Companies that stage night shows outdoors fly small aircraft by the hundred, each one a coloured point of light. They need a light show formation quadcopter that a small crew can set out on a field, fly along stored paths, and make ready again between two shows.

The light must be seen from below and from the sides. Each aircraft must hold its own place in the formation, and must stop when told to, even if the show's data link fails. Crews carry the aircraft in foam-lined crates and pack them by hand without tools, so slender parts get knocked. They line the aircraft up by eye, so the front must be plain to see. Evenings bring dew; nobody flies in rain. The companies already own chargers for 14.8 V lithium packs.

The maker moulds small plastic housings and has a small turning and milling shop. Its moulds do not fill edges thinner than 0.4 mm, and it has no balancing bench.

| Target or limit | Value |
|---|---|
| Yearly volume | 5,000 |
| Flight time, light on | 15 min |
| Mean power in flight | 95 W |
| Mass, ready to fly | 650 g at most |
| Plan, propellers turning | 350 x 350 mm at most |
| Height on the ground | 165 mm at most |
| Full thrust | at least twice the weight |
| Landing load | 25 N, at worst on one foot |
| Light, all colours on | 750 lm for a whole flight, in air up to 30 °C |
| Place held in formation | within 100 mm |
| Stop command | from 800 m, on its own radio link |
| Battery change | 15 s, by hand |
| Cost to make | €400 |

# The design

## What fifteen minutes asks of the rotors

At the 650 g limit each rotor lifts 1.6 N. I take a rotor at 56% of ideal efficiency and a drive at 80%. A 138 mm propeller then needs 19 W at its shaft. Four take 75 W, or 94 W from the battery, and the light adds 13 W. That is over 95 W, so the mass limit isn't good enough as a goal: I aim for 550 g.

The pieces as drawn come to 576 g, before leads and the parts on the boards. At that mass a rotor hovers at about 8,950 rpm and 0.017 N m, which is 15.8 W. Four make 63 W, or 79 W from the battery. With 13 W for the light and about 5 W for electronics, the draw is 97 W. That misses the 95 W, which takes 567 g: at least 9 g must come off, plus whatever the leads and the parts on the boards weigh, and where has to be worked out.

The pack is four cells of 2.1 Ah: 14.8 V x 2.1 Ah = 31 Wh. Using 80% of that at 97 W gives 15.4 minutes.

## Where everything goes

| Choice | Taken | Alternative | Why it loses |
|---|---|---|---|
| Propeller | 138 mm | 100 mm | At 650 g four need 104 W at the shafts alone |
| Airframe | Two moulded halves with the arms in them | Moulded body with four tubes | Tubes, clamps and wire threading add hand work to every aircraft, against the €400 |
| Battery | Slides in at the tail | Hatch in the belly | The lamp and its heat sink fill the belly |
| Satellite antenna | Helix on a short mast | Flat antenna in the roof | It would lie about 12 mm over the motor drivers, with blades turning across the low sky |
| Legs | Hinged, held by a spring | Fixed | A fixed leg passes every knock to the arm, and sticks out in the crate |

The motors stand on a 180 mm square, so the propellers cover 180 + 138 = 318 mm each way. The tips pass 26 mm from the antenna.

## Arms that keep off 149 Hz

8,950 rpm is 149 Hz, so stiffness shapes the arms more than strength does. They narrow to about 14.4 mm wide near the pods and widen toward the hull. I estimate that an arm with its motor sways at 90 to 120 Hz and next rings at 175 Hz or more. A tap test must confirm it.

With the whole 25 N on one foot, 150 mm from the centre, the front arm's section at 65 mm carries 25 x 85 = 2,100 N mm. As a closed box of 18.6 x 10.2 mm with 1.4 mm walls it sees about 10 MPa. That needs the halves to act together, so a stepped seam locates them and the pod screws clamp them at the arm's end.

The gyroscope rides on a steel weight and four foam pads. The pads give 1.4 N/mm under 9.5 g, which is about 61 Hz and well under the rotors' rate.

## Direct drive

A gearbox would add wear and noise, so the blades sit on the motor's bell. The motor is an outrunner with an 18 x 6 mm stator.

| | Torque |
|---|---|
| Hover needs | 0.017 N m |
| Motor, continuous | 0.025 N m |
| Full thrust, 3 N a rotor | 0.035 N m, motor's peak |

At 1,500 rpm/V the motor gives 6.4 mN m/A, so peak torque takes 5.5 A; the winding is rated for 6 A. Four motors draw at most 22 A and the lamp 0.9 A, under the pack's 25 A fuse. Two 683 bearings, 9.8 mm apart between centres, carry the 3 mm shaft.

At 16,000 rpm each blade pulls outward with about 150 N. It turns on a 4 mm steel shoulder screw: spin holds it straight, and a knock folds it.

## A lamp that cools in the open

All colours leave 8.5 W of heat. The 43 mm spreader alone has about 30 cm² of surface. I bond a finned sink of 180 cm² to it and run it out under the tail, into the rotors' air. At about 6 K/W it rises 51 K, so 30 °C air gives 81 °C. The controller dims the lamp at 85 °C, which it will do on the ground, where no air moves.

Crews change the battery right above these fins, and aluminium at 81 °C burns at a touch, so a slotted plastic guard hangs from the belly round them. A 12 mm fingertip sinks about 0.2 mm into its 3 mm slots, and the metal lies 3.2 mm behind its outer face. The slots run up the walls from below, so the mould needs no slides for them. The guard slows the air, so the 6 K/W has to be measured with it on. Up to 7.3 K/W will do: dimmed to 750 lm, the lamp leaves 7.5 W and settles at 85 °C.

The lamp board is FR4 with thermal vias. A metal-core board would conduct better but cost more. The diffuser bulges to about 63 mm over a 46 mm neck, so it cannot come off a moulding core. It is blown, and snaps into the collar.

## Legs and battery, by hand

Each foot is 69 mm from its hinge and splays 18.5° outward. Landing presses the leg against its stop. A sprung plunger on a ramp holds it open until about 280 N mm, or 4 N at the foot; then it folds inward.

The pack slides on two rails into a bay that narrows to centre it on its plug. Two sprung catches hold it, and two ribs beneath let it in only one way up.

## Boards, links and leads

One main board carries the flight processor and all four motor drivers. That saves four driver boards and their wiring, again for cost. The satellite receiver sits under the roof, the compass in the nose, ahead of the main board's motor currents. A second radio carries the stop command. It and the button clear a latch that keeps the drivers off.

Three phase wires and a light pair run inside each arm. Signal leads have keyed plugs. The lamp's lead is folded, so the shells can part by 50 mm.

## Pieces and how they are made

At 5,000 a year moulds pay for themselves, and the motor parts suit the lathes.

| Pieces | Material | Process, and what it asks |
|---|---|---|
| Shells | PC-ABS | Injection moulded, parted on the seam; 1° draft |
| Nose panel, tail cover, pod caps, legs, lamp collar, lamp guard | PC-ABS | Injection moulded; slides for the hinge holes |
| Battery case, lid, bay | PC-ABS V0 | Injection moulded; case and lid welded |
| Blades, hub caps | PA6-GF30 | Injection moulded; trailing edge 0.4 mm; front blades coloured orange |
| Plungers | Acetal | Injection moulded |
| Pod lenses, nose window, radome, antenna base | PC | Injection moulded |
| Diffuser | PC | Blow moulded |
| Button | Silicone | Pressed in a mould |
| Motor bases, bell caps | Aluminium 6061-T6 | Turned, then drilled or milled |
| Flux rings | Mild steel | Turned, nickel plated |
| Shafts | Stainless steel 420 | Headed, hardened, ground |
| Heat sink; spreader | Aluminium 6063-T6; 5052-H32 | Sawn extrusion; stamped |
| Shield can; inertial weight | Nickel silver; stainless steel 304 | Stamped |
| Leg springs | Stainless steel 304 | Coiled |
| Pads and foams | Silicone, EPDM, foam | Die-cut |
| Boards | FR4 | Etched, reflowed |

Cells, wound stators, magnets, bearings, connectors and the tuned helix are bought.

## Building and mending it

Motors, antenna, lamp and battery are built first. The upper shell takes the motors, then lies on its back for the receiver, compass and main board; the phase wires are soldered. The radio, button and tail cover follow. The lower shell arrives with the nose, lamp, guard and bay on it, is plugged in and screwed up from below. Pod lights, caps and legs close the arms; antenna, blades and battery come last.

Blades, legs and antenna change from outside. A new motor means opening the shells and soldering three wires.

## Check against the brief

| Target | Verdict |
|---|---|
| 15 min, 95 W | Power missed: 97 W estimated at 576 g, and 95 W takes 567 g. Time to be tested: 15.4 min at 97 W, but 15 min allows only 99 W, or about 587 g with leads and board parts on |
| 650 g | To be tested: 576 g estimated, before leads and the parts on the boards |
| 350 x 350 mm | Met: 318 x 318 mm |
| 165 mm high | Met: 148 mm |
| Twice the weight | To be tested: 4 x 3 N against 5.7 N is 2.1; it falls below 2 if leads and board parts add over 35 g, and then weight must come off |
| 25 N landing | To be tested: about 10 MPa in the arm; the hinge needs a drop test |
| 750 lm at 30 °C | To be tested: 850 lm and 81 °C expected, before the guard slows the air; with it on, 750 lm allows 7.3 K/W |
| Within 100 mm | To be tested |
| Stop from 800 m | To be tested |
| Battery in 15 s | To be tested |
| 5,000 a year | Not shown: the processes suit the number, but the shop's hours for 60,000 motor bases, bell caps and flux rings a year have to be worked out. Nor can it balance the bells yet |
| €400 | Not costed: parts, work and balancing must be priced before release; served by the arms in the shells, the single main board and the FR4 lamp board |
| Packing without tools | Met: legs fold and the antenna unscrews |
| Front plain to see | Met: the black window in the white nose faces 22° downward, so it shows from ahead but not from straight above. From there the four front blades show, orange against white ones at the rear. However the rotors stand, the orange stays at least 90 - 69 = 21 mm ahead of the middle. The price is spares in two colours |
| Light seen from below and the sides | Met: the diffuser hangs below the belly, and the slim legs hide little of it |
| 14.8 V chargers | Met in voltage: four cells in series. The pack's blade socket also needs an adapter lead to the chargers, which isn't designed yet |
| Dew | To be tested |
| No moulded edge under 0.4 mm | Missed: the blades' trailing edges are at the limit, but the ridges that melt in the welds of battery case and antenna base taper to 0.1 mm. They must be made blunter and the welds tried |

The model doesn't have the 9 g, or the weight of leads and board parts, taken off yet, and its weld ridges still taper to 0.1 mm.

I accept the first two of these weak spots; the third stays open:
- Nothing holds the blades when the rotors stand still, so crews must lay them in place by hand when they pack.
- Varnish, drains and an O-ring deal with dew, not rain. The pods have open air slots.
- Finished bells need a dab of putty for balance, a step that the shop has yet to set up. It has no balancing bench, so it must buy one or send out 20,000 bells a year, and either counts against the €400.

design.py (build123d, millimetres) builds the pieces and their assembly, and ends with product, the parts list, where each made piece names the folder of its shop programs. Part 1 of 3:

FILE: design.py
"""Outdoor light show quadcopter: a moulded airframe, four outrunners with folding blades, folding legs, an RTK antenna and an RGBW lamp."""

import math
from functools import cache

from build123d import *

# Heights are measured from the soles. Pod and motor pieces lie on the motor's axis, with +Y outward along the arm.

# Layout
SPAN = 180
REACH = SPAN / math.sqrt(2)
ARM_ANGLES = (135, -135, -45, 45)  # rotors 1 to 4; 1 and 3 turn anticlockwise
ROTOR_POSES = (-15, -6, 58, -53)

# Mouldings
WALL, THIN_WALL, RIB = 1.4, 1.2, 0.9
DRAFT, BOSS_DRAFT = 1, 0.7
NOTCH_DRAFT = 3  # the edges of a notch, along which one half of the mould shuts on the other
INSIDE_R, ROOT_R = 0.6, 0.4  # where two walls meet, and at the root of a rib
OUTSIDE_R = INSIDE_R + THIN_WALL
SLOPE = math.tan(math.radians(DRAFT))
BOSS_D, PILOT_D, CLEAR_D, WELL_D = 4.4, 1.6, 2.2, 4.2  # for 2 mm thread-forming screws

# Shells. Rows: station, half width, bottom, top, fullness below and above the seam (0.55 an ellipse, 1 nearly square)
SEAM, NOSE_SEAM, BELLY = 78, 85.5, 52
NOSE_Y, STEP_Y, CLIMB_Y, CLIMB_HALF = -84, -60, -55, 42
TAIL_Y = 72
HOOD = [(-86, 11.6, 64.5, 95.6, 0.74, 0.6), (-79, 20.5, 61.4, 96, 0.77, 0.72), (-73, 26.3, 59.8, 96.2, 0.8, 0.82), (-66, 31.3, 58.5, 96.2, 0.83, 0.9),
        (-58, 34.6, 57.8, 96, 0.84, 0.92), (-48, 34.5, 58.5, 95.5, 0.8, 0.9), (-30, 31, 62, 94.6, 0.7, 0.85), (-10, 25, 64, 94.5, 0.7, 0.8),
        (10, 18, 66, 94.3, 0.7, 0.75), (28, 12, 68, 93.5, 0.7, 0.7)]
HULL = [(-62, 34.9, 57.2, 91.5, 0.87, 0.86), (-56, 40.6, 55.8, 92, 0.85, 0.8), (-50, 44.2, 54.4, 92.2, 0.81, 0.74), (-43, 45.5, 52.4, 92.3, 0.78, 0.68),
        (-30, 43.5, 50, 92.3, 0.82, 0.64), (-10, 38.5, 50, 92.2, 0.96, 0.62), (15, 35.6, 50, 91.5, 1, 0.62), (40, 35, 50, 89, 1, 0.72),
        (60, 34.4, 50.2, 87.5, 1, 0.8), (74, 33, 50.8, 86, 1, 0.85)]
FRONT_ARM = [(44, 11.5, 70.2, 81.4, 0.85, 0.9), (65, 9.3, 71.4, 81.6, 0.85, 0.9), (90, 7.8, 73.6, 82.7, 0.88, 0.9), (105, 7.2, 75, 83.7, 0.9, 0.9),
             (112, 7.7, 74.6, 84.3, 0.88, 0.9), (120, 9.3, 72.6, 84.6, 0.85, 0.9)]
REAR_ARM = [(32, 14, 72.6, 86.4, 0.85, 0.85), (60, 10.2, 73.6, 85.2, 0.85, 0.9), (90, 7.8, 74.6, 84.2, 0.88, 0.9), (105, 7.2, 75, 84.1, 0.9, 0.9),
            (112, 7.7, 74.6, 84.4, 0.88, 0.9), (120, 9.3, 72.6, 84.6, 0.85, 0.9)]
ARM_MOUTH = (119, 6.6, 74, 84.6, 0.85, 0.9)  # where an arm's channel opens into the pod
LIP_H, GROOVE_INSET, LIP_PLAY, LIP_ENDS = 1, 0.65, 0.1, (-47, 67, 111)  # stepped seam: front, tail and arm ends
ARM_RIBS, ARM_RIB_L, ARM_RIB_Z = (82, 99), 22, 80.4
JOIN_Z, JOIN_FLOOR = 76.5, 1.3  # where the bosses of the two shells meet
CHEEK_SCREW = (25, -68)
DIMPLE, DIMPLE_D, DIMPLE_FLOOR = (16, 12.5), 2, 90  # one to each side of the hood, ahead of the tail cover
ROOT_SCREWS, TAIL_SCREW = ((39, -39), (37, 37)), (30, 56)
VENT, VENT_PITCH, VENT_ROWS = (7, 1.6), 4, ((31.5, -16, 4), (27.5, 36, 6))  # rows in flank and belly: x, y, count; they air the main board

# Nose
PANEL_BACK, PANEL_FRONT = (NOSE_Y, 14.2, 63.6, 95.7), (-95, 10.2, 65.6, 91)  # station, half width, bottom, top
PANEL_RIDGE, PANEL_BROW, WINDOW_TILT = (-94.2, 85.5), 32, 22
WINDOW_D, WINDOW_DROP, WINDOW_SEAT, WINDOW_RIM, WINDOW_DOME = 21, 11.3, 0.6, 1, 1.2
PANEL_SCREW = (6, 82.5)  # x, z
WINDOW_RELIEF = (2.4, 0.5)  # a pocket in the seat takes the vestige of the window's gate: diameter, depth

# Tail cover, on a deck sunk in the upper shell
DECK, COVER_TOP, COVER_CROWN, COVER_PEAK_Y, COVER_LEAN, COVER_EDGE = 84, 101.5, 62, 32, 13, 3.5
COVER_FRONT, COVER_REAR, COVER_CORNER = (27.7, 20), (23.5, 67), 9  # half width and station
DECK_SLOT, UPSTAND = (30, 4.4, 25.2), 1.8  # width, length, station; a rim round it keeps water out
DRAIN_X, DRAIN_W = 12, 3  # two gutters lead from the deck over the tail
BUTTON_Y, BUTTON_D, BUTTON_SKIRT, BUTTON_SEAT, BUTTON_TOP, SWITCH_H = 58, 6, 9.4, 92, 97.4, 2

# Pods
POD_D, POD_TOP, POD_BOTTOM, POD_BORE = 23.5, 85, 72, 20.8
SEAT_Z, SEAT_UNDER, RELIEF_D = 80.7, 79.2, 7.5  # the motor's seat
LENS_D, LENS_WALL, LENS_ARC, LENS_SUNK, POD_WINDOW_ARC = 22.5, 1, 178, 0.7, 206  # the window leaves an upright slot at each end of the lens, which airs the pod
LENS_LIP = 1  # under the motor's seat, behind the lens's upper edge
CAP_D, CAP_BOTTOM, CAP_CONE = 24.5, 69.3, (22, 12.6, 64.3)  # cone: upper and lower diameter, lower height
CAP_TOP, CAP_FLOOR, CAP_SEAT = 72.8, 70.7, 71
POD_SCREW, POD_LUG_T = (6.5, -4.6), 1.3  # the pod's screws clamp a lug of the lower shell, which ties the arm's halves

# Legs. In a leg's own frame the pin is the X axis, +Y is outward and the foot lies toward -Z
PIN_Y, PIN_Z, PIN_D, PIN_L, SPLAY = 1, 66.3, 2, 12, 18.5
EAR_R, LEG_SHOULDER, FORK_W, LUG_W = 2.6, (4.2, -2.5), 6.4, 6.2
EAR_HOLE, KNURL_D, KNURL_L = 2.2, 2.02, 5  # the knurl grips in the lug; its crests are 2.1 across, and it is drawn at its mean diameter
# A sprung plunger in the leg bears on a ramp of the lug and holds the leg against its stop. It takes 280 N mm, 4 N at the foot,
# to ride over the crest; beyond it the plunger rubs on the lug's rim, which keeps the leg folded
CAM_R, CAM_RAMP, CAM_CREST = 4.4, 35, 1  # rim, angle of the ramp, radius of the crest
PLUNGER, PLUNGER_NOSE, PLUNGER_BORE, PLUNGER_PLAY = (6.1, 5.1, 6.5), 1.3, 2.6, 0.15
SPRING_D, SPRING_WIRE, SPRING_COILS, SPRING_FREE, SPRING_FITTED = 4.8, 0.9, 8, 15.2, 12  # 39 N on the ramp and 50 N on the rim
SPRING_FLOOR, POCKET_R = 1.6, 1  # the wall under the spring; the inside corners of its pocket and of the channel
LEG_ROWS = ((3, 6.05, 6.7), (-74, 4.2, 4.2))  # height, half width, outer face
CHANNEL_ROWS = ((0, 3.3, 4.3), (-63, 2.6, 2.1))
RECESS, RECESS_DEPTH = (-27.5, -62, 5), 1.1  # top, bottom, width
TOE, PAD_D, PAD_T = (3.2, 4.6), 7, 1  # toe: reach and height
LEG_FOLD = (101.5, 109.5)  # front and rear, until the foot lies on the shell

# Motors: 1806 outrunners, 12 slots and 14 poles
BELL_D, BELL_BOTTOM, BELL_TOP, BAR_TOP, BAR_W, SPOKE_W = 23.5, 86.5, 94.7, 97.5, 7, 3.5
RING_BORE, RING_TOP, SPIGOT_H, RING_FIT, BELL_BORE, BELL_CEILING, WINDOW_R = 21.7, 92.6, 1.9, 0.06, 20.3, 93.7, 1.2
NOTCH_W, NOTCH_H = 4, 1.2  # a notch in the bell cap's spigot places each magnet
BASE_D, BASE_T, MOTOR_PCD, TUBE_D, TUBE_BORE, SHOULDER_D = 16, 3, 12, 8.5, 6, 9.6  # three M2 on a 12 mm circle
STATOR_D, STATOR_Z, STATOR_H, SLOTS, COIL_END = 18, 86.3, 6, 12, 1
POLES, MAGNET_T, MAGNET_H, MAGNET_ARC, GLUE = 14, 1.55, 5.2, 21, 0.04
BEARING_BORE, BEARING_D, BEARING_W, SEAT_FIT, SHIM_T = 3, 7, 3, 0.01, 0.2  # 683
CLIP_GROOVE, CLIP_T, SHAFT_END, SHAFT_FIT, SHAFT_CHAMFER = 2.3, 0.6, 79, 0.02, 0.3  # DIN 6799
HEAD_D, HEAD_TOP, BREAK = 3.8, 103, 0.2  # BREAK: the lead-in chamfer of turned pieces
TUBE_TOP = BELL_CEILING - SHIM_T
CLIP_Z = SEAT_Z - SHIM_T - CLIP_T
MAGNET_TOP = RING_TOP - SPIGOT_H + NOTCH_H
LEAD_OUT = (8.9, 84.7)  # radius and height at which the phase wires leave the winding

# Propellers, 138 mm across. Blade rows: station from the pivot, chord, pitch angle, thickness, height
PIVOT_X, EYE_D, EYE_H, HUB_D, HUB_WAIST, HUB_TOP = 6.5, 8.8, 3.9, 10.4, 8, 104.5
PIVOT_D, PIVOT_L, PIVOT_PLAY, PIVOT_HEAD, PIVOT_THREAD = 4, 5, 0.2, (6, 1.8), (2.5, 0.45, 3.5)  # steel shoulder screws, M2.5
GATE_FLAT = 0.5  # at the back of the eye: the gate's vestige stays inside the rim, clear of the shaft's head
CAMBER, CREST = 0.04, 0.45  # the camber and its place, as shares of the chord
LEAST_T, TAPER_L, TRAILING_EDGE = 0.9, 1.2, 0.4  # a blade stays thick enough to fill until a short taper to its trailing edge
HUB_UNDER = BAR_TOP + EYE_H + 0.2
BLADE_LAG, BLADE_LEAD = 120, 123  # a blade folds back to the bell and forward to the hub cap
BLADE = [(2.8, 6, 0, 2.4, 1.6), (6, 8.5, 15, 2.1, 1.6), (10, 14, 21, 1.8, 1.6), (17, 18.5, 22, 1.6, 1.6), (28, 19, 19, 1.5, 1.7),
         (41, 16.5, 15.5, 1.3, 2), (53, 13.5, 13, 1.1, 2.4), (59.5, 10.5, 12, 1, 2.6), (62.5, 5.5, 11, 0.9, 2.7)]

# Antenna
ANTENNA_Y, ANTENNA_SEAT, NECK_D, RADOME_D, RADOME_Z, RADOME_TOP, RADOME_EDGE = -30, 93.8, 12.5, 26.8, 99, 148, 5
SMA_D, SMA_HOLE, SMA_HEX, SMA_NUT_T, SMA_TOP, SMA_PLUG_Z = 6.35, 6.5, 8, 1.6, 101, 96  # SMA, 1/4-36 UNS
SMA_COLLAR, SEAL_BORE, SEAL_CORD, SEAL_GAP = 9.4, 9.5, 1.8, 1.4  # the plug's collar; an O-ring under the neck seals the jack's hole
FEED_Z, FEED_D, FEED_T = 102.5, 23.4, 1  # the bought helix: its board, which carries the feed network, filter and amplifier
HELIX_D, HELIX_L, HELIX_WALL, HELIX_CAN = 19, 37, 0.5, (14, 3)  # its tube with the printed arms, and the can over the amplifier

# Lamp
LAMP_Y, COLLAR_D, COLLAR_Z, COLLAR_FACE, COLLAR_POST = -10, 50.6, 39, (15, -27), (24.2, -8)
COLLAR_VENTS, COLLAR_VENT_Z, COLLAR_NIB = (11, 2.6, 1, 70), 47.8, (2.4, 1, 0.8)  # vents: count, pitch, width at the sill, radius of the arc that their sills lie on
REAR_VENTS, REAR_VENT_W, REAR_VENT_Z = (47, 58, 69), 2.9, 44.2  # to each side of the sink: degrees from the rear, width and height of the sill
DIFFUSER = [(COLLAR_D / 2, COLLAR_Z), (28.3, 32), (30.5, 24), (31.3, 18.5), (29.5, 13.5), (24, 10.4), (14, 9)]
DIFFUSER_WALL, DIFFUSER_NECK, BEAD_D, BEAD_Z, DIFFUSER_TOP = 1, 46.2, 47.3, 41.6, 43.2
BARB, BARB_ARC, BARB_PLACES, BARB_Z = 0.4, 14, (60, 180, 300), 40.6  # barbs and bead meet at 45 degrees, so the diffuser pulls off
PRY_NOTCH = (6, 1.2)  # in the collar's rim, at the rear: width, height
SPREADER_D, SPREADER_T, SPREADER_TOP, THERMAL_PAD_T, LAMP_BOARD_D = 43, 2, 43.5, 0.5, 41
LAMP_SCREW, LAMP_NOTCH = (17.3, 5), (13, -15)  # notch for the lead: width, station
# The sink runs from the lamp out under the tail, with its fins down in the air that the rotors draw along the belly: 180 cm2, half of it fins under the tail.
SINK, SINK_FRONT, SINK_BASE, SINK_FINS, SINK_FIN = (29.4, 96, 7.5), -16.7, 1.2, 10, 0.8
SINK_STOPS, SINK_PLAY = (-22, 65), 0.1  # two ribs under the belly and the collar's sill keep a knock off that bond
SINK_CLEAR = SPREADER_TOP + SINK[2] + SINK_PLAY
# A slotted guard keeps fingers off the fins. Its slots run up the walls from below, so the mould needs no slides
GUARD_GAP, GUARD_SLOT, GUARD_FLANGE, GUARD_SCREWS = 2, 2.8, 21.5, ((23.2, 20), (23.2, 52.5))  # the slots widen to 3 at the floor
GUARD_HALF, GUARD_REAR, GUARD_Z = SINK[0] / 2 + GUARD_GAP + THIN_WALL, LAMP_Y + SINK_FRONT + SINK[1] + GUARD_GAP + THIN_WALL, SPREADER_TOP - GUARD_GAP - THIN_WALL
SPRUE_HOLE = 4  # in the belly, above the sink: the sprue is drilled out, so no stub bears on the sink
LAMP_SLOT = (12.5, 6, -32)  # in the belly: width, length, station
LEAD_HOOK = (4.1, 1.6, 54.3)  # two hooks over the slot keep the lead under the battery: reach, width, underside

# Battery and its bay
PACK_HALF, PACK_FRONT, PACK_REAR, PACK_Z, PACK_SPLIT, PACK_TOP, PACK_PLAY = 26, -38, 80, 55.6, 72, 77.6, 0.3
SNOUT_HALF, SNOUT_ROOT = 10, 18  # a tapered snout shrouds the socket, and takes a fall by its own walls: half widths at tip and root
LEAD_IN, CHIN_ANGLE, BROW_ANGLE, KNEE_R = 2.5, 18, 8, 8  # it slopes below and above, from a round knee a little behind the shoulders, and so leads the pack in
BULKHEAD, WIRE_NOTCH = 1.1, 2.6  # a wall behind the socket takes the plug's push; the wires have 7.5 more behind it to bend in
KEY_X, KEY_H, KEY_START = 12, 1.4, 6  # two ribs under the pack pass notches in the sill; upside down they stop it at the mouth
WELD_STEP, WELD_TONGUE, WELD_PLAY = 0.6, 0.6, 0.1  # the stepped seam of case and lid: inset, height, play
DIRECTOR = (0.4, 0.1, 0.4)  # the ridge that melts in an ultrasonic weld: foot, tip, height
LATCH_ROOT, LATCH_T, LATCH_H, LATCH_BARB, LATCH_GAP, LATCH_SWING = 58, 1.6, 10, 1.5, 2, 6  # the grip stops a catch before it is overstrained
GRIP_HALF = PACK_HALF - LATCH_T - LATCH_GAP
CELLS, CELL_FRONT = (48.8, 89.8, 18.6), -33.8  # 31 Wh at 380 Wh/L; 1 is left above the cells for them to swell
BAY_REAR, BAY_Z, BAY_SCREWS, BAY_FOOT, RAIL_X = 50, 62, ((30, -28), (30, 14)), 4.8, 20
BAY_PLAY = (0.1, 0.4)  # a side, at the front and at the rear: the bay centres the pack on its plug
CONTACT_Y, CONTACT_Z, CONTACT_PITCH, CONTACT_BODY, CONTACT_GAP = -54, 68.5, 5, (11, 6.4), 0.4
SOCKET, SOCKET_SUNK, SOCKET_FLOAT, CELL_TAB = (14, 10.2, 8), 0.2, 0.25, 14  # width, back from the plug's face, height; CELL_TAB: x of the solder tabs on the protection circuit
SNOUT_Y = CONTACT_Y + CONTACT_GAP
PLUG_Y, PLUG_FOOT, PLUG_SCREW_X = -49.5, (20.4, 9, 4.5), 8  # the plug's foot is screwed to the main board, which spares its solder joints

# Boards. The main, compass and lamp boards face down; their heights are those of the back
MAIN, MAIN_Y, MAIN_BACK, MAIN_SCREWS = (56, 72, 1.2), -24, 84.2, ((24, -54), (9, 5.5))
FRONT_PADS, REAR_PADS, PAD_SIZE = ((25.5, -45.7), (25.5, -41.7), (25.5, -37.7)), ((15, 9.3), (19, 9.3), (23, 9.3)), (3.6, 2.6)
RTK, RTK_Y, RTK_Z, RTK_SCREW, RTK_COAX = (40, 26, 1), -49.5, 88.2, 16.5, (-15.5, -41)  # its bare back is 3.2 clear of the battery plug's pins
CAN, CAN_T, CAN_X, CAN_VENT = (18, 18, 3.2), 0.3, -1.5, 2
COMPASS, COMPASS_Y, COMPASS_BACK, COMPASS_SCREW = (23, 12, 1), -75, 90, 8.5
RADIO, RADIO_Y, RADIO_Z, RADIO_SCREWS, RADIO_COAX = (42, 34, 1), 46.5, 85.2, ((17.5, 33), (15, 59.5)), (10, 32.3)
IMU, IMU_Y, IMU_WEIGHT, IMU_TAPE_T = (18, 18, 0.8), -13, (40, 18, 1.5), 0.5
IMU_FOAM_D, IMU_FOAM_T, IMU_FEET = 3, 2, (22, 10)  # 9.5 g on four pads of 0.1 MPa foam: heave, pitch and roll all lie near 60 Hz, under half the rotors' rate in hover
BARO_AT, BARO_SIDE, BARO_WELL, BARO_GASKET_T, BARO_FOAM_T = (-4.2, -4.5), 7.2, 4, 2, 1
POD_BOARD_D, POD_BOARD_T, POD_SOCKET, LAMP_BOARD_T = 19.4, 0.8, (-1.5, 1.5), 1
SH_DEPTH, SH_HEIGHT, SH_GRIP, SH_BACK, SH_FIT, UFL_H = 4.3, 2.9, 1.8, 0.8, 0.02, 2.2  # JST SH, 1 mm pitch; U.FL
STRIP, STRIP_Z = (3.6, 34, 0.3), 67  # a radio antenna stands in each cheek, ahead of the cells, where it sees the ground
STRIP_RIB = (1.1, 3.6, 69.5)  # it is stuck on a rib between two screw wells: thickness, its face from the screws, top
COAX_FOLD, PIGTAIL_LOOP = (29, 42, -6), (21, 3.5)  # slack in the radio leads: x, rear and front turn; and in the receiver's: x, radius
PHASE_WIRE, SIGNAL_WIRE, COAX, BATTERY_WIRE = 1.3, 0.7, 1.1, 2.2


def pairs(*points):
    """Each point, and its mirror image across the centre plane."""
    return [(side * x, *rest) for x, *rest in points for side in (1, -1)]


SHELL_SCREWS = (CHEEK_SCREW, *ROOT_SCREWS, TAIL_SCREW)
MAIN_FACE, RTK_FACE, COMPASS_FACE, RADIO_FACE = MAIN_BACK - MAIN[2], RTK_Z + RTK[2], COMPASS_BACK - COMPASS[2], RADIO_Z + RADIO[2]
IMU_Z = MAIN_BACK + IMU_FOAM_T + IMU_WEIGHT[2] + IMU_TAPE_T
LAMP_BACK = SPREADER_TOP - SPREADER_T - THERMAL_PAD_T
POD_BOARD_TOP = CAP_TOP + POD_BOARD_T
POD_LUG_TOP = POD_BOARD_TOP + POD_LUG_T
MAIN_PLACE, COMPASS_PLACE = (Pos(0, y, z) * Rot(180, 0, 0) for y, z in ((MAIN_Y, MAIN_BACK), (COMPASS_Y, COMPASS_BACK)))
RTK_PLACE, RADIO_PLACE, IMU_PLACE, LAMP_PLACE = Pos(0, RTK_Y, RTK_Z), Pos(0, RADIO_Y, RADIO_Z), Pos(0, IMU_Y, IMU_Z), Pos(0, LAMP_Y, LAMP_BACK) * Rot(0, 180, 0)
PODS = [Rot(0, 0, angle) * Pos(0, REACH, 0) for angle in ARM_ANGLES]
RIGHT_PODS = PODS[1:3]
HINGE = Pos(0, PIN_Y, PIN_Z) * Rot(SPLAY, 0, 0)
PLUNGER_Y = PLUNGER[1] / 2 - PLUNGER_NOSE
PLUNGER_TOP = PLUNGER_NOSE - (EAR_R + PLUNGER_NOSE) / math.cos(math.radians(CAM_RAMP))
SPRING_SEAT = PLUNGER_TOP - PLUNGER[2] - SPRING_FITTED
SOLE = HINGE * Pos(0, 0.3, -(PIN_Z - PAD_T) / math.cos(math.radians(SPLAY)))
MOTOR_SCREWS = [(MOTOR_PCD / 2 * math.sin(math.radians(a)), MOTOR_PCD / 2 * math.cos(math.radians(a))) for a in (60, 180, 300)]
LAMP_SCREWS = pairs(LAMP_SCREW, (LAMP_SCREW[0], -LAMP_SCREW[1]))
STRIP_RUN = Vector(ROOT_SCREWS[0]) - Vector(CHEEK_SCREW)
STRIP_FRAMES = [Pos(side * (CHEEK_SCREW[0] + STRIP_RUN.X / 2), CHEEK_SCREW[1] + STRIP_RUN.Y / 2) * Rot(0, 0, -side * STRIP_RUN.get_angle(Vector(0, 1))) for side in (1, -1)]
STRIP_PLACES = [frame * Pos(-side * STRIP_RIB[1], 0, STRIP_RIB[2]) * Rot(0, side * BOSS_DRAFT, 0) * Pos(0, 0, STRIP_Z - STRIP_RIB[2]) * Rot(0, -side * 90, 0)
                for frame, side in zip(STRIP_FRAMES, (1, -1))]
WINDOW_PLACE = Pos(0, *PANEL_RIDGE) * Rot(90 + WINDOW_TILT, 0, 0) * Pos(0, -WINDOW_DROP, -WINDOW_SEAT)

# Signal sockets: ways, x and y of the mouth, height of the board's face, heading of the mouth (0 is -Y), 1 if it stands on the board and -1 if it hangs
MAIN_FRONT, MAIN_REAR, MAIN_SIDE = MAIN_Y - MAIN[1] / 2 + SH_BACK, MAIN_Y + MAIN[1] / 2 - SH_BACK, MAIN[0] / 2 - SH_BACK
RTK_SOCKET_X = 13.5  # five ways, so that its 5 V lead and the 3.3 V leads of the sensors cannot be swapped
WAYS = {2: "Two", 4: "Four", 5: "Five", 8: "Eight", 9: "Nine"}
SOCKETS = {
    "main to light 1": (2, -MAIN_SIDE, -30, MAIN_FACE, -90, -1), "main to light 2": (2, MAIN_SIDE, -30, MAIN_FACE, 90, -1),
    "main to light 3": (2, MAIN_SIDE, -15, MAIN_FACE, 90, -1), "main to light 4": (2, -MAIN_SIDE, -15, MAIN_FACE, -90, -1),
    **{f"status light {k + 1}": (2, *[*(pod * Pos(POD_SOCKET)).position][:2], POD_BOARD_TOP, ARM_ANGLES[k] + 90, 1) for k, pod in enumerate(PODS)},
    "main to RTK": (5, RTK_SOCKET_X, MAIN_FRONT, MAIN_FACE, 0, -1), "RTK": (5, RTK_SOCKET_X, RTK_Y - RTK[1] / 2 + SH_BACK, RTK_FACE, 0, 1),
    "main to compass": (4, 0, MAIN_FRONT, MAIN_FACE, 0, -1), "compass": (4, 0, COMPASS_Y + COMPASS[1] / 2 - SH_BACK, COMPASS_FACE, 180, -1),
    "main to IMU": (4, 0, 6.5, MAIN_BACK, 180, 1), "IMU": (4, 0, IMU_Y + IMU[1] / 2 - SH_BACK, IMU_Z + IMU[2], 180, 1),
    "main to radio": (8, 0, MAIN_REAR, MAIN_FACE, 180, -1), "radio": (8, 0, RADIO_Y - RADIO[1] / 2 + SH_BACK, RADIO_FACE, 0, 1),
    "main to lamp": (9, -12.5, MAIN_FRONT, MAIN_FACE, 0, -1), "lamp": (9, 0, LAMP_Y + LAMP_NOTCH[1] + 2, LAMP_BACK - LAMP_BOARD_T, 0, -1),
}


# Shapes that several pieces share

def outline(*corners):
    """A flat face in XY through (x, y), or (x, y, radius) for a round corner."""
    face = Face(Wire.make_polygon([c[:2] for c in corners]))
    for x, y, radius in (c for c in corners if len(c) == 3):
        face = face.fillet_2d(radius, [face.vertices().sort_by_distance((x, y, 0))[0]])
    return face if face.normal_at().Z > 0 else -face


def profile(*corners):
    """The same through (radius, height), to be revolved about Z."""
    return Plane.XZ * outline(*corners)


def turned(*corners):
    return Solid.revolve(profile(*corners), 360, Axis.Z)


def post(d, tip, root, draft=BOSS_DRAFT):
    """A boss or core pin: d across at the height of its tip, growing toward its root."""
    return turned((0, tip), (d / 2, tip), (d / 2 + abs(root - tip) * math.tan(math.radians(draft)), root), (0, root))


def pilot(end, mouth):
    """The cored hole for a thread-forming screw."""
    return post(PILOT_D - 0.1, end, mouth)


def rod(d, z0, z1):
    return post(d, z0, z1, 0)


def block(x0, x1, y0, y1, z0, z1):
    return Solid.make_box(x1 - x0, y1 - y0, z1 - z0, Plane((x0, y0, z0)))


def slot(width, length, z0, z1, corner=0.4):
    x, y, r = width / 2, length / 2, min(width, length) * corner
    return Solid.extrude(Pos(0, 0, z0) * outline((-x, -y, r), (x, -y, r), (x, y, r), (-x, y, r)), (0, 0, z1 - z0))


def fin(width, length, tip, root, draft=BOSS_DRAFT):
    """A rib, or the steel of a slot: width along X at the height of its tip, length along Y."""
    foot = width / 2 + abs(root - tip) * math.tan(math.radians(draft))
    return Solid.extrude(Pos(0, -length / 2, 0) * profile((-width / 2, tip), (width / 2, tip), (foot, root), (-foot, root)), (0, length, 0))


def notch(width, length, tip, root):
    """The steel of a notch in a wall's rim: width by length at the height of its tip, and leaning on all four sides."""
    longer = 2 * abs(root - tip)
    return fin(width, length + longer, tip, root, NOTCH_DRAFT) & (Rot(0, 0, 90) * fin(length, width + longer, tip, root, NOTCH_DRAFT))


def rim_of(faces):
    """The edges round a patch of faces."""
    edges = [edge for face in faces for edge in face.edges()]
    return [edge for edge in edges if edges.count(edge) == 1]


def rounded(body, way, radius):
    """The body, with the rim of the faces that look that way rounded."""
    return body.fillet(radius, rim_of([face for face in body.faces() if face.normal_at().dot(Vector(way)) > 0.9]))


def across(corners, half):
    """A prism along X through (y, z), half to each side."""
    return Solid.extrude(Plane.YZ.offset(-half) * outline(*corners), (2 * half, 0, 0))


def drafted(face, z0, z1, draft=DRAFT):
    """The face at z0, carried to z1 and narrowing on the way; it widens with a negative draft."""
    start = Pos(0, 0, z0) * (face if z1 > z0 else -face)
    return Solid.extrude_taper(start, (0, 0, z1 - z0), draft)


def sector(arc, *corners):
    """A profile turned through arc degrees, evenly about +Y."""
    return Rot(0, 0, 90 - arc / 2) * Solid.revolve(profile(*corners), arc, Axis.Z)


def even(rows, count):
    """Rows at even steps, on curves that pass through the given ones and never overshoot them."""
    steps = [math.hypot(b[0] - a[0], b[1] - a[1]) for a, b in zip(rows, rows[1:])]
    rates = [[(v - u) / h for u, v in zip(a, b)] for a, b, h in zip(rows, rows[1:], steps)]
    slopes = [rates[0], *([2 * p * q / (p + q) if p * q > 0 else 0 for p, q in zip(a, b)] for a, b in zip(rates, rates[1:])), rates[-1]]
    out = []
    for i in range(count):
        s, k = i * sum(steps) / (count - 1), 0
        while k < len(steps) - 1 and s > steps[k]:
            s, k = s - steps[k], k + 1
        t, h = s / steps[k], steps[k]
        out.append([(1 + 2 * t) * (1 - t) ** 2 * a + t * (1 - t) ** 2 * h * p + t * t * (3 - 2 * t) * b + t * t * (t - 1) * h * q
                    for a, b, p, q in zip(rows[k], rows[k + 1], slopes[k], slopes[k + 1])])
    return out


def inset_rows(rows, inset, count=18):
    """The rows of the surface that lies inset under the given one."""
    rows = even(rows, count)
    near = [(rows[max(k - 1, 0)], rows[min(k + 1, count - 1)]) for k in range(count)]
    depth = [[inset * math.hypot(1, (b[i] - a[i]) / (b[0] - a[0])) for i in (1, 2, 3)] for a, b in near]
    return [(r[0], r[1] - d[0], r[2] + d[1], r[3] - d[2], r[4], r[5]) for r, d in zip(rows, depth)]


def arch(y, half, base, crown, full, skirt=0):
    """A curve across Y from one foot over the crown to the other, drafted at its feet; skirt runs it on past them."""
    rise = crown - base
    a, b = Vector(half, y, base), Vector(half - 1.5 * SLOPE * full * abs(rise), y, base + full * rise)
    c, d = Vector(0.96 * full * half, y, crown), Vector(0, y, crown)

    def on(p, q):
        return p + (p - q) * skirt

    quarter = [on(on(on(a, b), on(b, c)), on(on(b, c), on(c, d))), on(on(b, c), on(c, d)), on(c, d)]
    return Edge.make_bspline(quarter + [Vector(-p.X, p.Y, p.Z) for p in reversed(quarter)], [0] * 4 + [1] * 2 + [2] * 4, 3)


def vault(arches):
    """The solid under a row of arches."""
    return Solid.make_loft([Wire([a, Edge.make_line(a @ 1, a @ 0)]) for a in arches])


# The airframe's skin

def seam_at(y):
    return SEAM + max(CLIMB_Y - y, 0) * (NOSE_SEAM - SEAM) / (CLIMB_Y - NOSE_Y)


def half_space(side, past=0):
    """All above (side 1) or below (side -1) the seam, and past beyond it."""
    level, far = SEAM - side * past, 2 * NOSE_Y
    ramp = across([(CLIMB_Y, level), (far, seam_at(far) - side * past), (far, level)], CLIMB_HALF)
    return block(-SPAN, SPAN, -SPAN, SPAN, level, 2 * SEAM).cut(ramp) if side > 0 else block(-SPAN, SPAN, -SPAN, SPAN, 0, level).fuse(ramp)


def between(front, rear, inset=0):
    """All between two cross walls, which lean away from the seam for draft."""
    far, (y0, z0), (y1, z1) = 50, (front + inset, seam_at(front)), (rear - inset, seam_at(rear))
    lean = far * SLOPE
    return across([(y0 + lean, z0 - far), (y0, z0), (y0 + lean, z0 + far), (y1 - lean, z1 + far), (y1, z1), (y1 - lean, z1 - far)], far)


def lofted(rows, side, inset, past, seam=seam_at):
    return vault(arch(y, half, seam(y) - side * past, top if side > 0 else bottom, above if side > 0 else below, 0.08)
                 for y, half, bottom, top, below, above in inset_rows(rows, inset))


@cache
def skin(side, inset=0):
    """The right half of hood, hull, arms and pods on one side of the seam. With an inset it is the room under the skin, which runs a little past the seam."""
    past = 1.2 if inset else 0
    space = half_space(side, past) & block(0, SPAN, -SPAN, SPAN, BELLY + inset, 2 * SEAM)
    hood = lofted(HOOD, side, inset, past) & (space & between(NOSE_Y, COVER_FRONT[1] + 5 if side > 0 else STEP_Y + 10, inset))
    hull = lofted(HULL, side, inset, past) & (space & between(STEP_Y, TAIL_Y, inset))
    if inset < WALL:
        pod = post(POD_D - 2 * inset - 0.2, POD_TOP - inset if side > 0 else POD_BOTTOM, SEAM - side * past, DRAFT)
    else:
        pod = post(POD_BORE - 0.2, SEAT_UNDER if side > 0 else POD_BOTTOM - 1, SEAM - side * past, DRAFT)
    arms = []
    for rows, angle in zip((FRONT_ARM, REAR_ARM), ARM_ANGLES[1:3]):
        arm = lofted([*rows[:-1], ARM_MOUTH] if inset >= WALL else rows, side, inset, past, lambda y: SEAM) & half_space(side, past)
        arms.append(Rot(0, 0, angle) * arm.fuse(Pos(0, REACH, 0) * pod))
    return hull.fuse(hood, *arms)


def seam_plan(inset, longer=0):
    """The right half of the stepped seam's plan, inset from the skin."""
    def plan(rows, start, end, left):
        edge = Edge.make_spline([(half, y) for y, half, *_ in inset_rows(rows, inset)])
        other = edge.mirror(Plane.YZ)
        face = Face(Wire([edge, Edge.make_line(edge @ 1, other @ 1), other, Edge.make_line(other @ 0, edge @ 0)]))
        return (face if face.normal_at().Z > 0 else -face) & outline((left, start - longer), (SPAN, start - longer), (SPAN, end + longer), (left, end + longer))

    front, tail, arm_end = LIP_ENDS
    arms = [Rot(0, 0, angle) * plan(rows, 0, arm_end, -SPAN) for rows, angle in zip((FRONT_ARM, REAR_ARM), ARM_ANGLES[1:3])]
    return (plan(HULL, front, tail, 0) + arms).face()


def cover_plan(more=0):
    (w0, y0), (w1, y1), r = COVER_FRONT, COVER_REAR, COVER_CORNER + more
    return outline((-w0 - more, y0 - more, r), (w0 + more, y0 - more, r), (w1 + more, y1 + more, r), (-w1 - more, y1 + more, r))


def deck_pocket(more=0):
    drain = Pos(DRAIN_X, TAIL_Y - 2) * fin(DRAIN_W + 2 * more, 10, DECK - more, COVER_TOP, DRAFT)
    return drafted(cover_plan(0.2 + more), DECK - more, COVER_TOP, -DRAFT).fuse(drain)


def motor_cup(floor=SEAT_Z):
    return post(POD_BORE - 0.2 - 2 * (SEAT_Z - floor) * SLOPE, floor, POD_TOP + 1, DRAFT)


def pod_window(top):
    return sector(POD_WINDOW_ARC, (POD_BORE / 2 - 0.6, POD_BOTTOM - 1), (POD_D, POD_BOTTOM - 1), (POD_D, top), (POD_BORE / 2 - 0.6, top))


def pod_lug(x, y):
    """A lug that reaches from the pod's wall to the screw at x, y."""
    r, wall, half = math.hypot(x, y), (POD_BORE + WALL) / 2 - 0.3, BOSS_D / 2
    plan = outline((r - half, -half, half - 0.2), (wall, -half), (wall, half), (r - half, half, half - 0.2))
    return Rot(0, 0, math.degrees(math.atan2(y, x))) * drafted(plan, POD_BOARD_TOP, POD_LUG_TOP)


def screw_well(more=0):
    return post(WELL_D + 2 * more, JOIN_Z - JOIN_FLOOR + more, BELLY - 3)


def wall_notches():
    """The lower shell's openings for the battery with its key, and for the nose panel's screws."""
    return [Pos(0, TAIL_Y) * notch(2 * PACK_HALF, 8, PACK_Z - 0.2, SEAM + 2),
            Pos(KEY_X, TAIL_Y) * notch(2 * THIN_WALL, 7, PACK_Z - KEY_H - 0.2, PACK_Z),
            Pos(PANEL_SCREW[0], NOSE_Y) * notch(CLEAR_D, 5, PANEL_SCREW[1] - CLEAR_D / 2, NOSE_SEAM + 2)]


def pack_rail():
    """The pack slides on it."""
    top, floor = THIN_WALL / 2, BELLY + WALL
    root = top + (PACK_Z - floor) * math.tan(math.radians(BOSS_DRAFT))
    side = [(top, PACK_Z), (root, floor, ROOT_R), (root + 2 * ROOT_R, floor), (root + 2 * ROOT_R, BELLY)]
    return Solid.extrude(Pos(RAIL_X, PACK_FRONT) * profile(*side, *((-x, *rest) for x, *rest in reversed(side))), (0, TAIL_Y - PACK_FRONT, 0))


def lead_hook():
    """It stands beside the lamp's slot and reaches over it."""
    (reach, width, under), edge = LEAD_HOOK, LAMP_SLOT[0] / 2
    section = profile((edge, BELLY + 1), (edge + THIN_WALL, BELLY + 1), (edge + THIN_WALL, under + RIB), (edge - reach, under + RIB), (edge - reach, under), (edge, under))
    return Solid.extrude(Pos(0, LAMP_SLOT[2] - LAMP_SLOT[1] / 2 + 0.8) * section, (0, width, 0))


# Airframe. Each shell is modelled as its right half and mirrored

@cache
def upper_half():
    roof = COVER_TOP
    hung = [*((at, JOIN_Z, 5.4) for at in SHELL_SCREWS), *((at, MAIN_BACK, 5.4) for at in MAIN_SCREWS),
            ((RTK_SCREW, RTK_Y), RTK_FACE, 4.6), ((COMPASS_SCREW, COMPASS_Y), COMPASS_BACK, 4.6)]  # bosses: place, height, depth of the pilot
    with BuildPart() as room:
        add(skin(1, WALL))
        extrude(Pos(0, 0, SEAM - 1) * seam_plan(GROOVE_INSET, 0.3), 1 + LIP_H + LIP_PLAY)
        crossed = [Rot(0, 0, angle) * Pos(0, r) * Rot(0, 0, slant) * fin(RIB, ARM_RIB_L, ARM_RIB_Z, roof) for angle in ARM_ANGLES[1:3] for r in ARM_RIBS for slant in (45, -45)]
        jack_pad = Pos(0, ANTENNA_Y) * post(NECK_D + 4, ANTENNA_SEAT - WALL - 1, roof, DRAFT)
        add([deck_pocket(WALL), jack_pad, *crossed, *(Pos(*at) * post(BOSS_D, z, roof, DRAFT) for at, z, _ in hung)], mode=Mode.SUBTRACT)
    with BuildPart() as shell:
        add(skin(1))
        add(room.part, mode=Mode.SUBTRACT)
        add([deck_pocket(), Pos(*DIMPLE) * post(DIMPLE_D, DIMPLE_FLOOR, roof, DRAFT), *(pod * cut for pod in RIGHT_PODS for cut in (motor_cup(), pod_window(SEAT_UNDER)))], mode=Mode.SUBTRACT)
        behind = LENS_D / 2 - LENS_WALL - 0.1
        lens_lip = sector(LENS_ARC - 10, (behind - 1, SEAT_UNDER + 0.3), (behind - 1, SEAT_UNDER - LENS_LIP), (behind - 0.3, SEAT_UNDER - LENS_LIP), (behind, SEAT_UNDER - 0.4), (behind, SEAT_UNDER + 0.3))
        upstand = Pos(0, DECK_SLOT[2]) * slot(DECK_SLOT[0] + 2 * RIB, DECK_SLOT[1] + 2 * RIB, DECK - 0.5, DECK + UPSTAND) & block(0, SPAN, 0, SPAN, 0, SPAN)
        in_pod = [lens_lip, *(Rot(0, 0, a) * Pos(0, BASE_D / 2 + 1.6) * fin(RIB, 3, SEAT_Z + 2, SEAT_Z - 0.5) for a in (0, 120, 240)),  # ribs that centre the motor
                  *(Pos(*at) * post(BOSS_D - 0.4, POD_LUG_TOP, SEAT_UNDER + 0.5, DRAFT) for at in pairs(POD_SCREW))]
        add([upstand, *(pod * solid for pod in RIGHT_PODS for solid in in_pod),
             *((Pos(*at) * post(BOSS_D, JOIN_Z, roof, DRAFT)) & half_space(-1) for at in SHELL_SCREWS),
             *(Pos(*at) * post(BOSS_D + 0.6, RADIO_Z, DECK - 0.5) for at in RADIO_SCREWS)])
        in_seat = [rod(RELIEF_D, SEAM, POD_TOP), *(Pos(*at) * rod(CLEAR_D, SEAM, POD_TOP) for at in MOTOR_SCREWS),
                   *(Pos(*at) * pilot(SEAT_UNDER + 0.4, POD_BOTTOM) for at in pairs(POD_SCREW))]
        for_jack = [post(NECK_D + 1, ANTENNA_SEAT, roof, DRAFT), rod(SMA_HOLE, SEAM, roof), hexagon(SMA_HEX + 0.2, SEAM, ANTENNA_SEAT - WALL)]
        add([*(pod * hole for pod in RIGHT_PODS for hole in in_seat), *(Pos(0, ANTENNA_Y) * cut for cut in for_jack),
             *(Pos(*at) * pilot(z + depth, z - 1) for at, z, depth in hung),
             *(Pos(*at) * rod(CLEAR_D, DECK - WALL - 1, RADIO_Z + 1) for at in RADIO_SCREWS),
             Pos(0, DECK_SLOT[2]) * slot(*DECK_SLOT[:2], DECK - WALL - 1, DECK + UPSTAND + 1)], mode=Mode.SUBTRACT)
    return shell.part


@cache
def lower_half():
    floor = BELLY + WALL
    with BuildPart() as room:
        add(skin(-1, WALL))
        nose, step, tail = (room.faces().filter_by(lambda f: abs(f.normal_at().Y) > 0.99 and abs(f.center().Y - y) < 2 * WALL).sort_by(SortBy.AREA)[-1] for y in (NOSE_Y, STEP_Y, TAIL_Y))
        hull, hood = room.faces().filter_by(GeomType.BSPLINE).sort_by_distance((0, STEP_Y, BELLY))[:2]
        floor_edge = tail.edges().sort_by(Axis.Z)[0]
        fillet([floor_edge, *(edge for wall, flank in ((nose, hood), (step, hull), (tail, hull)) for edge in wall.edges() if edge in flank.edges())], WALL / 2)
        strip_rib = STRIP_FRAMES[0] * Pos(STRIP_RIB[0] / 2 - STRIP_RIB[1], 0) * fin(STRIP_RIB[0], STRIP[1] + 1, STRIP_RIB[2], BELLY)
        add([strip_rib, *(Pos(*at) * post(WELL_D + 2 * THIN_WALL, JOIN_Z, BELLY) for at in SHELL_SCREWS)], mode=Mode.SUBTRACT)
        fillet(room.edges(Select.NEW), ROOT_R)
        add([pack_rail(), *(Pos(*at) * post(BOSS_D, BAY_Z, BELLY) for at in BAY_SCREWS)], mode=Mode.SUBTRACT)
    with BuildPart() as shell:
        add(skin(-1))
        extrude(Pos(0, 0, SEAM) * seam_plan(GROOVE_INSET + LIP_PLAY), LIP_H)
        add(room.part, mode=Mode.SUBTRACT)
        add([pod * post(POD_BORE, POD_BOARD_TOP, POD_BOTTOM - 1, DRAFT) for pod in RIGHT_PODS], mode=Mode.SUBTRACT)
        sink_stops = [Pos(SINK[0] / 4, y) * Rot(0, 0, 90) * fin(RIB, SINK[0] / 2, SINK_CLEAR, BELLY + 0.5) for y in SINK_STOPS]
        add([lead_hook(), *sink_stops, *(pod * pod_lug(*at) for pod in RIGHT_PODS for at in pairs(POD_SCREW))])
        openings = [*wall_notches(), Pos(0, LAMP_SLOT[2]) * slot(*LAMP_SLOT[:2], BELLY - 1, floor + 0.5, 0.1),
                    *(Pos(x, y) * at * slot(*VENT, BELLY - 1, BAY_Z) for x, y, count in VENT_ROWS for at in GridLocations(0, VENT_PITCH, 1, count).local_locations),
                    *(pod * pod_window(SEAM + 1) for pod in RIGHT_PODS)]
        holes = [*(Pos(*at) * cut for at in SHELL_SCREWS for cut in (screw_well(), rod(CLEAR_D, JOIN_Z - 2, SEAM))),
                 *(Pos(*at) * rod(CLEAR_D, BELLY - 1, floor + 1) for at in GUARD_SCREWS),
                 *(Pos(*at) * rod(PILOT_D, BAY_Z - 5.4, SEAM) for at in BAY_SCREWS), Pos(0, LAMP_Y) * Pos(*COLLAR_POST) * rod(CLEAR_D, BELLY - 1, floor + 1),
                 *(pod * Pos(*at) * rod(CLEAR_D, POD_BOTTOM, SEAM) for pod in RIGHT_PODS for at in pairs(POD_SCREW)), Pos(0, LAMP_Y) * rod(SPRUE_HOLE, BELLY - 1, floor + 0.5)]
        add(openings + holes, mode=Mode.SUBTRACT)
    return shell.part


def make_upper_shell():
    with BuildPart() as shell:
        add(upper_half())
        mirror(about=Plane.YZ)
    return shell.part


def make_lower_shell():
    with BuildPart() as shell:
        add(lower_half())
        mirror(about=Plane.YZ)
    return shell.part


def panel_body(inset=0):
    """The nose panel's faceted outside, or its room; both run on into the nose."""
    def ring(y, half, bottom, top):
        return Wire([arch(y, half - 1.1 * inset, NOSE_SEAM, top - 1.1 * inset, 0.63), arch(y, half - 1.1 * inset, NOSE_SEAM, bottom + 1.1 * inset, 0.8)])

    behind = [a + (a - b) * (0.1 + inset / 10) for a, b in zip(PANEL_BACK, PANEL_FRONT)]
    (y, z), far = PANEL_RIDGE, 30
    y += inset * 1.6
    facets = across([(y, z), (y + far * math.tan(math.radians(PANEL_BROW)), z + far), (y + far, z), (y + far * math.tan(math.radians(WINDOW_TILT)), z - far)], far)
    return Solid.make_loft([ring(*behind), ring(*PANEL_FRONT)]) & facets


def make_nose_panel():
    with BuildPart() as panel:
        add(panel_body())
        bosses = [Pos(x, NOSE_Y + 1, z) * Rot(90, 0, 0) for x, z in pairs(PANEL_SCREW)]
        add(panel_body(THIN_WALL).cut(*(at * post(BOSS_D, 0, 12) for at in bosses)), mode=Mode.SUBTRACT)
        add([between(NOSE_Y, 0), block(-SPAN, SPAN, NOSE_Y, 0, NOSE_SEAM, SPAN), *(at * rod(PILOT_D, 0, 6.6) for at in bosses)], mode=Mode.SUBTRACT)
        for d, floor in ((WINDOW_D - 0.8, 0), (WINDOW_RELIEF[0], -WINDOW_RELIEF[1])):
            add(WINDOW_PLACE * post(d, floor, WINDOW_SEAT + 0.5, WINDOW_TILT + 4), mode=Mode.SUBTRACT)
    return panel.part


def make_nose_window():
    rim = WINDOW_D / 2
    with BuildPart() as window:
        with BuildSketch(Plane.XZ):
            with BuildLine():
                Polyline((0, WINDOW_RIM + WINDOW_DOME), (0, 0), (rim - 0.5, 0), (rim, WINDOW_RIM))
                TangentArc((0, WINDOW_RIM + WINDOW_DOME), (rim, WINDOW_RIM), tangent=(1, 0))
            make_face()
        revolve(axis=Axis.Z)
    return window.part


def cover_body(inset=0):
    """The tail cover's hump, or its room, with a crowned top."""
    below = inset and 1
    with BuildPart() as hump:
        add(drafted(cover_plan(below * math.tan(math.radians(COVER_LEAN)) - inset), DECK - below, COVER_TOP + 1, COVER_LEAN))
        with Locations((0, COVER_PEAK_Y, COVER_TOP - COVER_CROWN)):
            Sphere(COVER_CROWN - inset, rotation=(0, 90, 0), mode=Mode.INTERSECT)
        crown = hump.faces().filter_by(GeomType.SPHERE)
        fillet([e for e in crown.edges() if sum(e in f.edges() for f in crown) == 1 and e.length > 0.5], COVER_EDGE - inset)
    return hump.part


def make_tail_cover():
    hump, room = cover_body(), cover_body(THIN_WALL)
    with BuildPart() as cover:
        add(hump)
        bosses = [Pos(*at) * post(BOSS_D, RADIO_FACE, COVER_TOP) for at in pairs(*RADIO_SCREWS)]
        add(room.cut(*bosses, Pos(0, BUTTON_Y) * post(BUTTON_SKIRT, BUTTON_SEAT, COVER_TOP, DRAFT)), mode=Mode.SUBTRACT)
        with Locations(*pairs(*RADIO_SCREWS)):
            add(rod(PILOT_D, DECK, RADIO_FACE + 5.2), mode=Mode.SUBTRACT)
        with Locations((0, BUTTON_Y)):
            add(post(BUTTON_D + 0.3, COVER_TOP, BUTTON_SEAT - 1), mode=Mode.SUBTRACT)
    return cover.part


def make_button():  # a silicone key whose skirt stands round the switch
    key, skirt, seat, top = BUTTON_D / 2, BUTTON_SKIRT / 2, BUTTON_SEAT - RADIO_FACE, BUTTON_TOP - RADIO_FACE
    with BuildPart() as button:
        revolve(profile((0, SWITCH_H + 0.2), (1.2, SWITCH_H + 0.2), (1.3, seat - 0.7), (skirt - 1, seat - 0.7), (skirt - 0.9, 0), (skirt, 0),
                        (skirt - 0.1, seat), (key, seat), (key - 0.1, top, 1), (0, top)), Axis.Z)
    return button.part


# Pods and legs

def leg_top(more=0):
    """The side outline of a leg, with its round ear and the shoulder that stops it."""
    (y, z), far = LEG_SHOULDER, 80
    turn = math.atan2(z, y) + math.acos(EAR_R / math.hypot(y, z))
    radius = EAR_R + more
    flank = (radius * math.cos(turn), radius * math.sin(turn))
    corner = (y + more / math.cos(turn), z)
    edges = [Edge.make_three_point_arc(flank, (0, radius), (-radius, 0)),
             *Wire.make_polygon([(-radius, 0), (-radius, -far), (far / 4, -far), (far / 4, z), corner, flank], close=False).edges()]
    return Solid.extrude(Plane.YZ.offset(-POD_D) * Face(Wire(edges)), (2 * POD_D, 0, 0))


def leg_bar(rows, base, full, skirt=0):
    return Rot(-90, 0, 0) * vault(arch(-z, half, base, face, full, skirt) for z, half, face in rows)


def row_at(rows, z):
    (z0, *first), (z1, *last) = rows
    return [a + (b - a) * (z - z0) / (z1 - z0) for a, b in zip(first, last)]


def under_sole():
    return HINGE.inverse() * block(-SPAN, SPAN, -SPAN, SPAN, -POD_D, PAD_T)


def plunger_plan(more=0):
    return Pos(0, PLUNGER_Y) * Face.make_rect(PLUNGER[0] + 2 * more, PLUNGER[1] + 2 * more)


def round_cornered(plan):
    return plan.fillet_2d(POCKET_R, plan.vertices())

def spring_pocket():
    """Its corners are round, but for the mouth, in which the lug's cam swings."""
    plan, shoulder = plunger_plan(PLUNGER_PLAY), LEG_SHOULDER[1]
    return drafted(round_cornered(plan), shoulder, SPRING_SEAT, DRAFT / 2).fuse(drafted(plan, shoulder, -CAM_R - 0.2, DRAFT / 2))


def leg_channel(more=0):
    """The hollow of a leg, below the spring's pocket."""
    channel = leg_bar([(z, *(v + more for v in row_at(CHANNEL_ROWS, z))) for z in (SPRING_SEAT - SPRING_FLOOR + more, CHANNEL_ROWS[1][0] - more)], -EAR_R - 0.5, 0.95)
    return channel.fillet(POCKET_R, channel.edges().sort_by(Axis.Y)[-2:])


def make_leg():
    with BuildPart() as leg:
        add(leg_bar(LEG_ROWS, -EAR_R, 0.82, 0.05))
        add(leg_top(), mode=Mode.INTERSECT)
        heel, (reach, height) = (HINGE.inverse() * SOLE).position.Z, TOE
        half = row_at(LEG_ROWS, heel)[0] - 0.15
        toe = leg_bar([(heel - 3, half, -EAR_R - reach - 0.6), (heel + height + 2, half, -EAR_R - reach)], -EAR_R, 0.6)
        add(toe & across([(-EAR_R, heel + height + 1.5), (-EAR_R - reach - 1, heel + height - 1), (-EAR_R - reach - 1, heel - 3), (-EAR_R, heel - 3)], POD_D))
        add([under_sole(), leg_channel(), spring_pocket(), block(-FORK_W / 2, FORK_W / 2, -POD_D, POD_D, LEG_SHOULDER[1], POD_D),
             block(-FORK_W / 2, FORK_W / 2, -POD_D, -PLUNGER_NOSE, -CAM_R - 0.2, POD_D)], mode=Mode.SUBTRACT)
        top, bottom, width = RECESS
        start, end = (Vector(0, row_at(LEG_ROWS, z)[1] - RECESS_DEPTH, z) for z in (top, bottom))
        with BuildSketch(Plane((start + end) / 2, x_dir=end - start, z_dir=(end - start).cross(Vector(-1, 0, 0)))):
            SlotOverall((end - start).length, width)
        extrude(amount=2, taper=-8, mode=Mode.SUBTRACT)
        Cylinder(EAR_HOLE / 2, POD_D, rotation=(0, 90, 0), mode=Mode.SUBTRACT)
    return leg.part


def make_plunger():
    waist, foot = PLUNGER_TOP - PLUNGER_NOSE, PLUNGER_TOP - PLUNGER[2]
    with BuildPart() as plunger:
        with BuildSketch(Plane.YZ):
            with Locations((0, waist)):
                Rectangle(PLUNGER[1] - PLUNGER_NOSE, PLUNGER_NOSE, align=Align.MIN)
                Circle(PLUNGER_NOSE)
            split(bisect_by=Plane.XZ.offset(-waist), keep=Keep.BOTTOM)
        extrude(amount=PLUNGER[0] / 2, both=True)
        extrude(Pos(0, 0, waist) * round_cornered(plunger_plan()), PLUNGER_NOSE, mode=Mode.INTERSECT)
        add(drafted(round_cornered(plunger_plan()), waist, foot, DRAFT / 2))
        add(Pos(0, PLUNGER_Y) * post(PLUNGER_BORE, PLUNGER_TOP - 2, foot), mode=Mode.SUBTRACT)
    return plunger.part


def make_leg_spring():
    return ring(SPRING_D - 2 * SPRING_WIRE, SPRING_D, SPRING_FITTED)


def make_foot_pad():
    with BuildPart() as pad:
        with BuildSketch():
            Circle(PAD_D / 2)
        extrude(amount=PAD_T)
    return pad.part


def hinge_lug():
    """The lug round the pin, with the ramp, crest and rim on which the plunger bears."""
    def polar(radius, angle):  # from straight down, outward
        return radius * math.sin(math.radians(angle)), -radius * math.cos(math.radians(angle))

    ramp, top = SPLAY + CAM_RAMP, CAP_FLOOR - PIN_Z
    foot, crest = polar(EAR_R, ramp), polar(CAM_R, ramp - math.degrees(math.acos(EAR_R / CAM_R)))
    with BuildPart() as lug:
        with BuildSketch(Plane.YZ) as side:
            with BuildLine():
                Polyline((-CAM_R, 0), (-CAM_R, top), (EAR_R, top), (EAR_R, 0))
                RadiusArc((EAR_R, 0), foot, EAR_R)
                Line(foot, crest)
                RadiusArc(crest, (-CAM_R, 0), CAM_R)
            make_face()
            fillet(side.vertices().sort_by(Axis.Y)[0], CAM_CREST)
        extrude(amount=LUG_W / 2, both=True)
        chamfer([e for f in lug.faces().filter_by(Plane.YZ) for e in f.edges() if e.center().Z < top - 0.1], 0.3)  # leads the fork on
    return Pos(0, PIN_Y, PIN_Z) * lug.part


def make_pod_cap():
    rim, spigot, (cone, tip, tip_z), waist = CAP_D / 2, POD_BORE / 2 - 0.2, CAP_CONE, (CAP_BOTTOM + POD_BOTTOM) / 2
    with BuildPart() as cap:
        add(turned((0, tip_z), (tip / 2, tip_z), (cone / 2, CAP_BOTTOM), (0, CAP_BOTTOM)))
        inner_side = across([(PIN_Y + 1, CAP_BOTTOM + 1), (-CAP_D, CAP_BOTTOM + 1), (-CAP_D, tip_z - 1), (PIN_Y + 1, tip_z - 1)], CAP_D)
        add([HINGE * leg_top(0.15), inner_side], mode=Mode.SUBTRACT)
        revolve(profile((0, CAP_BOTTOM), (rim - 0.1, CAP_BOTTOM, 0.9), (rim, waist), (rim - 0.1, POD_BOTTOM, 0.3), (spigot, POD_BOTTOM), (spigot, CAP_TOP - 0.3),
                        (spigot - 0.3, CAP_TOP), (0, CAP_TOP)), Axis.Z)
        add(hinge_lug())
        pocket = post(2 * spigot - 3.2, CAP_FLOOR, CAP_TOP + 1, DRAFT).cut(*(Pos(*at) * post(WELL_D + 2, CAP_TOP + 1, CAP_FLOOR - 1) for at in pairs(POD_SCREW)))
        add([pocket, Pos(0, PIN_Y + 1.6) * fin(2.8, 8.6, PIN_Z + 2.2, CAP_TOP, DRAFT),
             sector(LENS_ARC + 1, (spigot, POD_BOTTOM - LENS_SUNK), (LENS_D / 2 + 0.05, POD_BOTTOM - LENS_SUNK), (LENS_D / 2 + 0.05, CAP_TOP), (spigot, CAP_TOP))], mode=Mode.SUBTRACT)
        with Locations(*pairs(POD_SCREW)):
            add([post(WELL_D, CAP_SEAT, CAP_BOTTOM - 1), rod(CLEAR_D, CAP_BOTTOM, CAP_TOP)], mode=Mode.SUBTRACT)
        with Locations((0, PIN_Y, PIN_Z)):
            Cylinder(PIN_D / 2, FORK_W + 1, rotation=(0, 90, 0), mode=Mode.SUBTRACT)
    return cap.part


def make_pod_lens():
    outer, inner, low = LENS_D / 2, LENS_D / 2 - LENS_WALL, POD_BOTTOM - LENS_SUNK
    with BuildPart() as lens:
        add(sector(LENS_ARC, (inner, low), (outer, low), (outer, SEAT_UNDER), (inner, SEAT_UNDER)))
    return lens.part


# Motors and propellers

def make_motor_base():
    seat, flange, c = (BEARING_D - SEAT_FIT) / 2, SEAT_Z + BASE_T, BREAK
    with BuildPart() as base:
        revolve(profile((seat + c, SEAT_Z), (BASE_D / 2 - c, SEAT_Z), (BASE_D / 2, SEAT_Z + c), (BASE_D / 2, flange), (SHOULDER_D / 2, flange),
                        (SHOULDER_D / 2, STATOR_Z), (TUBE_D / 2, STATOR_Z), (TUBE_D / 2, TUBE_TOP - c), (TUBE_D / 2 - c, TUBE_TOP), (seat + c, TUBE_TOP),
                        (seat, TUBE_TOP - c), (seat, TUBE_TOP - BEARING_W), (TUBE_BORE / 2, TUBE_TOP - BEARING_W), (TUBE_BORE / 2, SEAT_Z + BEARING_W),
                        (seat, SEAT_Z + BEARING_W), (seat, SEAT_Z + c)), Axis.Z)
        with Locations(*((x, y, flange) for x, y in MOTOR_SCREWS)):
            Hole(1, BASE_T)  # M2
    return base.part


def bell_windows(inset=0):
    with BuildSketch() as windows:
        Circle(BELL_BORE / 2 - inset)
        Rectangle(BELL_D, BAR_W + 2 * inset, mode=Mode.SUBTRACT)
        Rectangle(SPOKE_W + 2 * inset, BELL_D, mode=Mode.SUBTRACT)
        fillet(windows.vertices(), WINDOW_R - inset)
    return windows.faces()


def make_bell_cap():
    rim, spigot, hole, low, windows = BELL_D / 2, (RING_BORE + RING_FIT) / 2, (BEARING_BORE - SHAFT_FIT) / 2, RING_TOP - SPIGOT_H, bell_windows()
    with BuildPart() as bell:
        revolve(profile((hole, BELL_CEILING), (BELL_BORE / 2, BELL_CEILING), (BELL_BORE / 2, low), (spigot - BREAK, low), (spigot, low + BREAK),
                        (spigot, RING_TOP), (rim, RING_TOP), (rim, BAR_TOP), (hole + BREAK, BAR_TOP), (hole, BAR_TOP - BREAK)), Axis.Z)
        with BuildSketch(Plane.XY.offset(BELL_TOP)):  # leaves the bar that carries the blades
            Circle(BELL_D)
            Rectangle(3 * BELL_D, BAR_W, mode=Mode.SUBTRACT)
        extrude(amount=BAR_TOP - BELL_TOP, mode=Mode.SUBTRACT)
        with BuildSketch(Plane.XY.offset(BELL_TOP)):
            add(windows)
        extrude(amount=BELL_CEILING - BELL_TOP, mode=Mode.SUBTRACT)
        with BuildSketch(Plane.XY.offset(low)), PolarLocations(0, POLES, 90), Locations((spigot, 0)):
            Rectangle(2 * MAGNET_T, NOTCH_W)
        extrude(amount=NOTCH_H, mode=Mode.SUBTRACT)
        with Locations(*pairs((PIVOT_X, 0, BAR_TOP))):
            Hole(PIVOT_THREAD[0] / 2)
    return bell.part
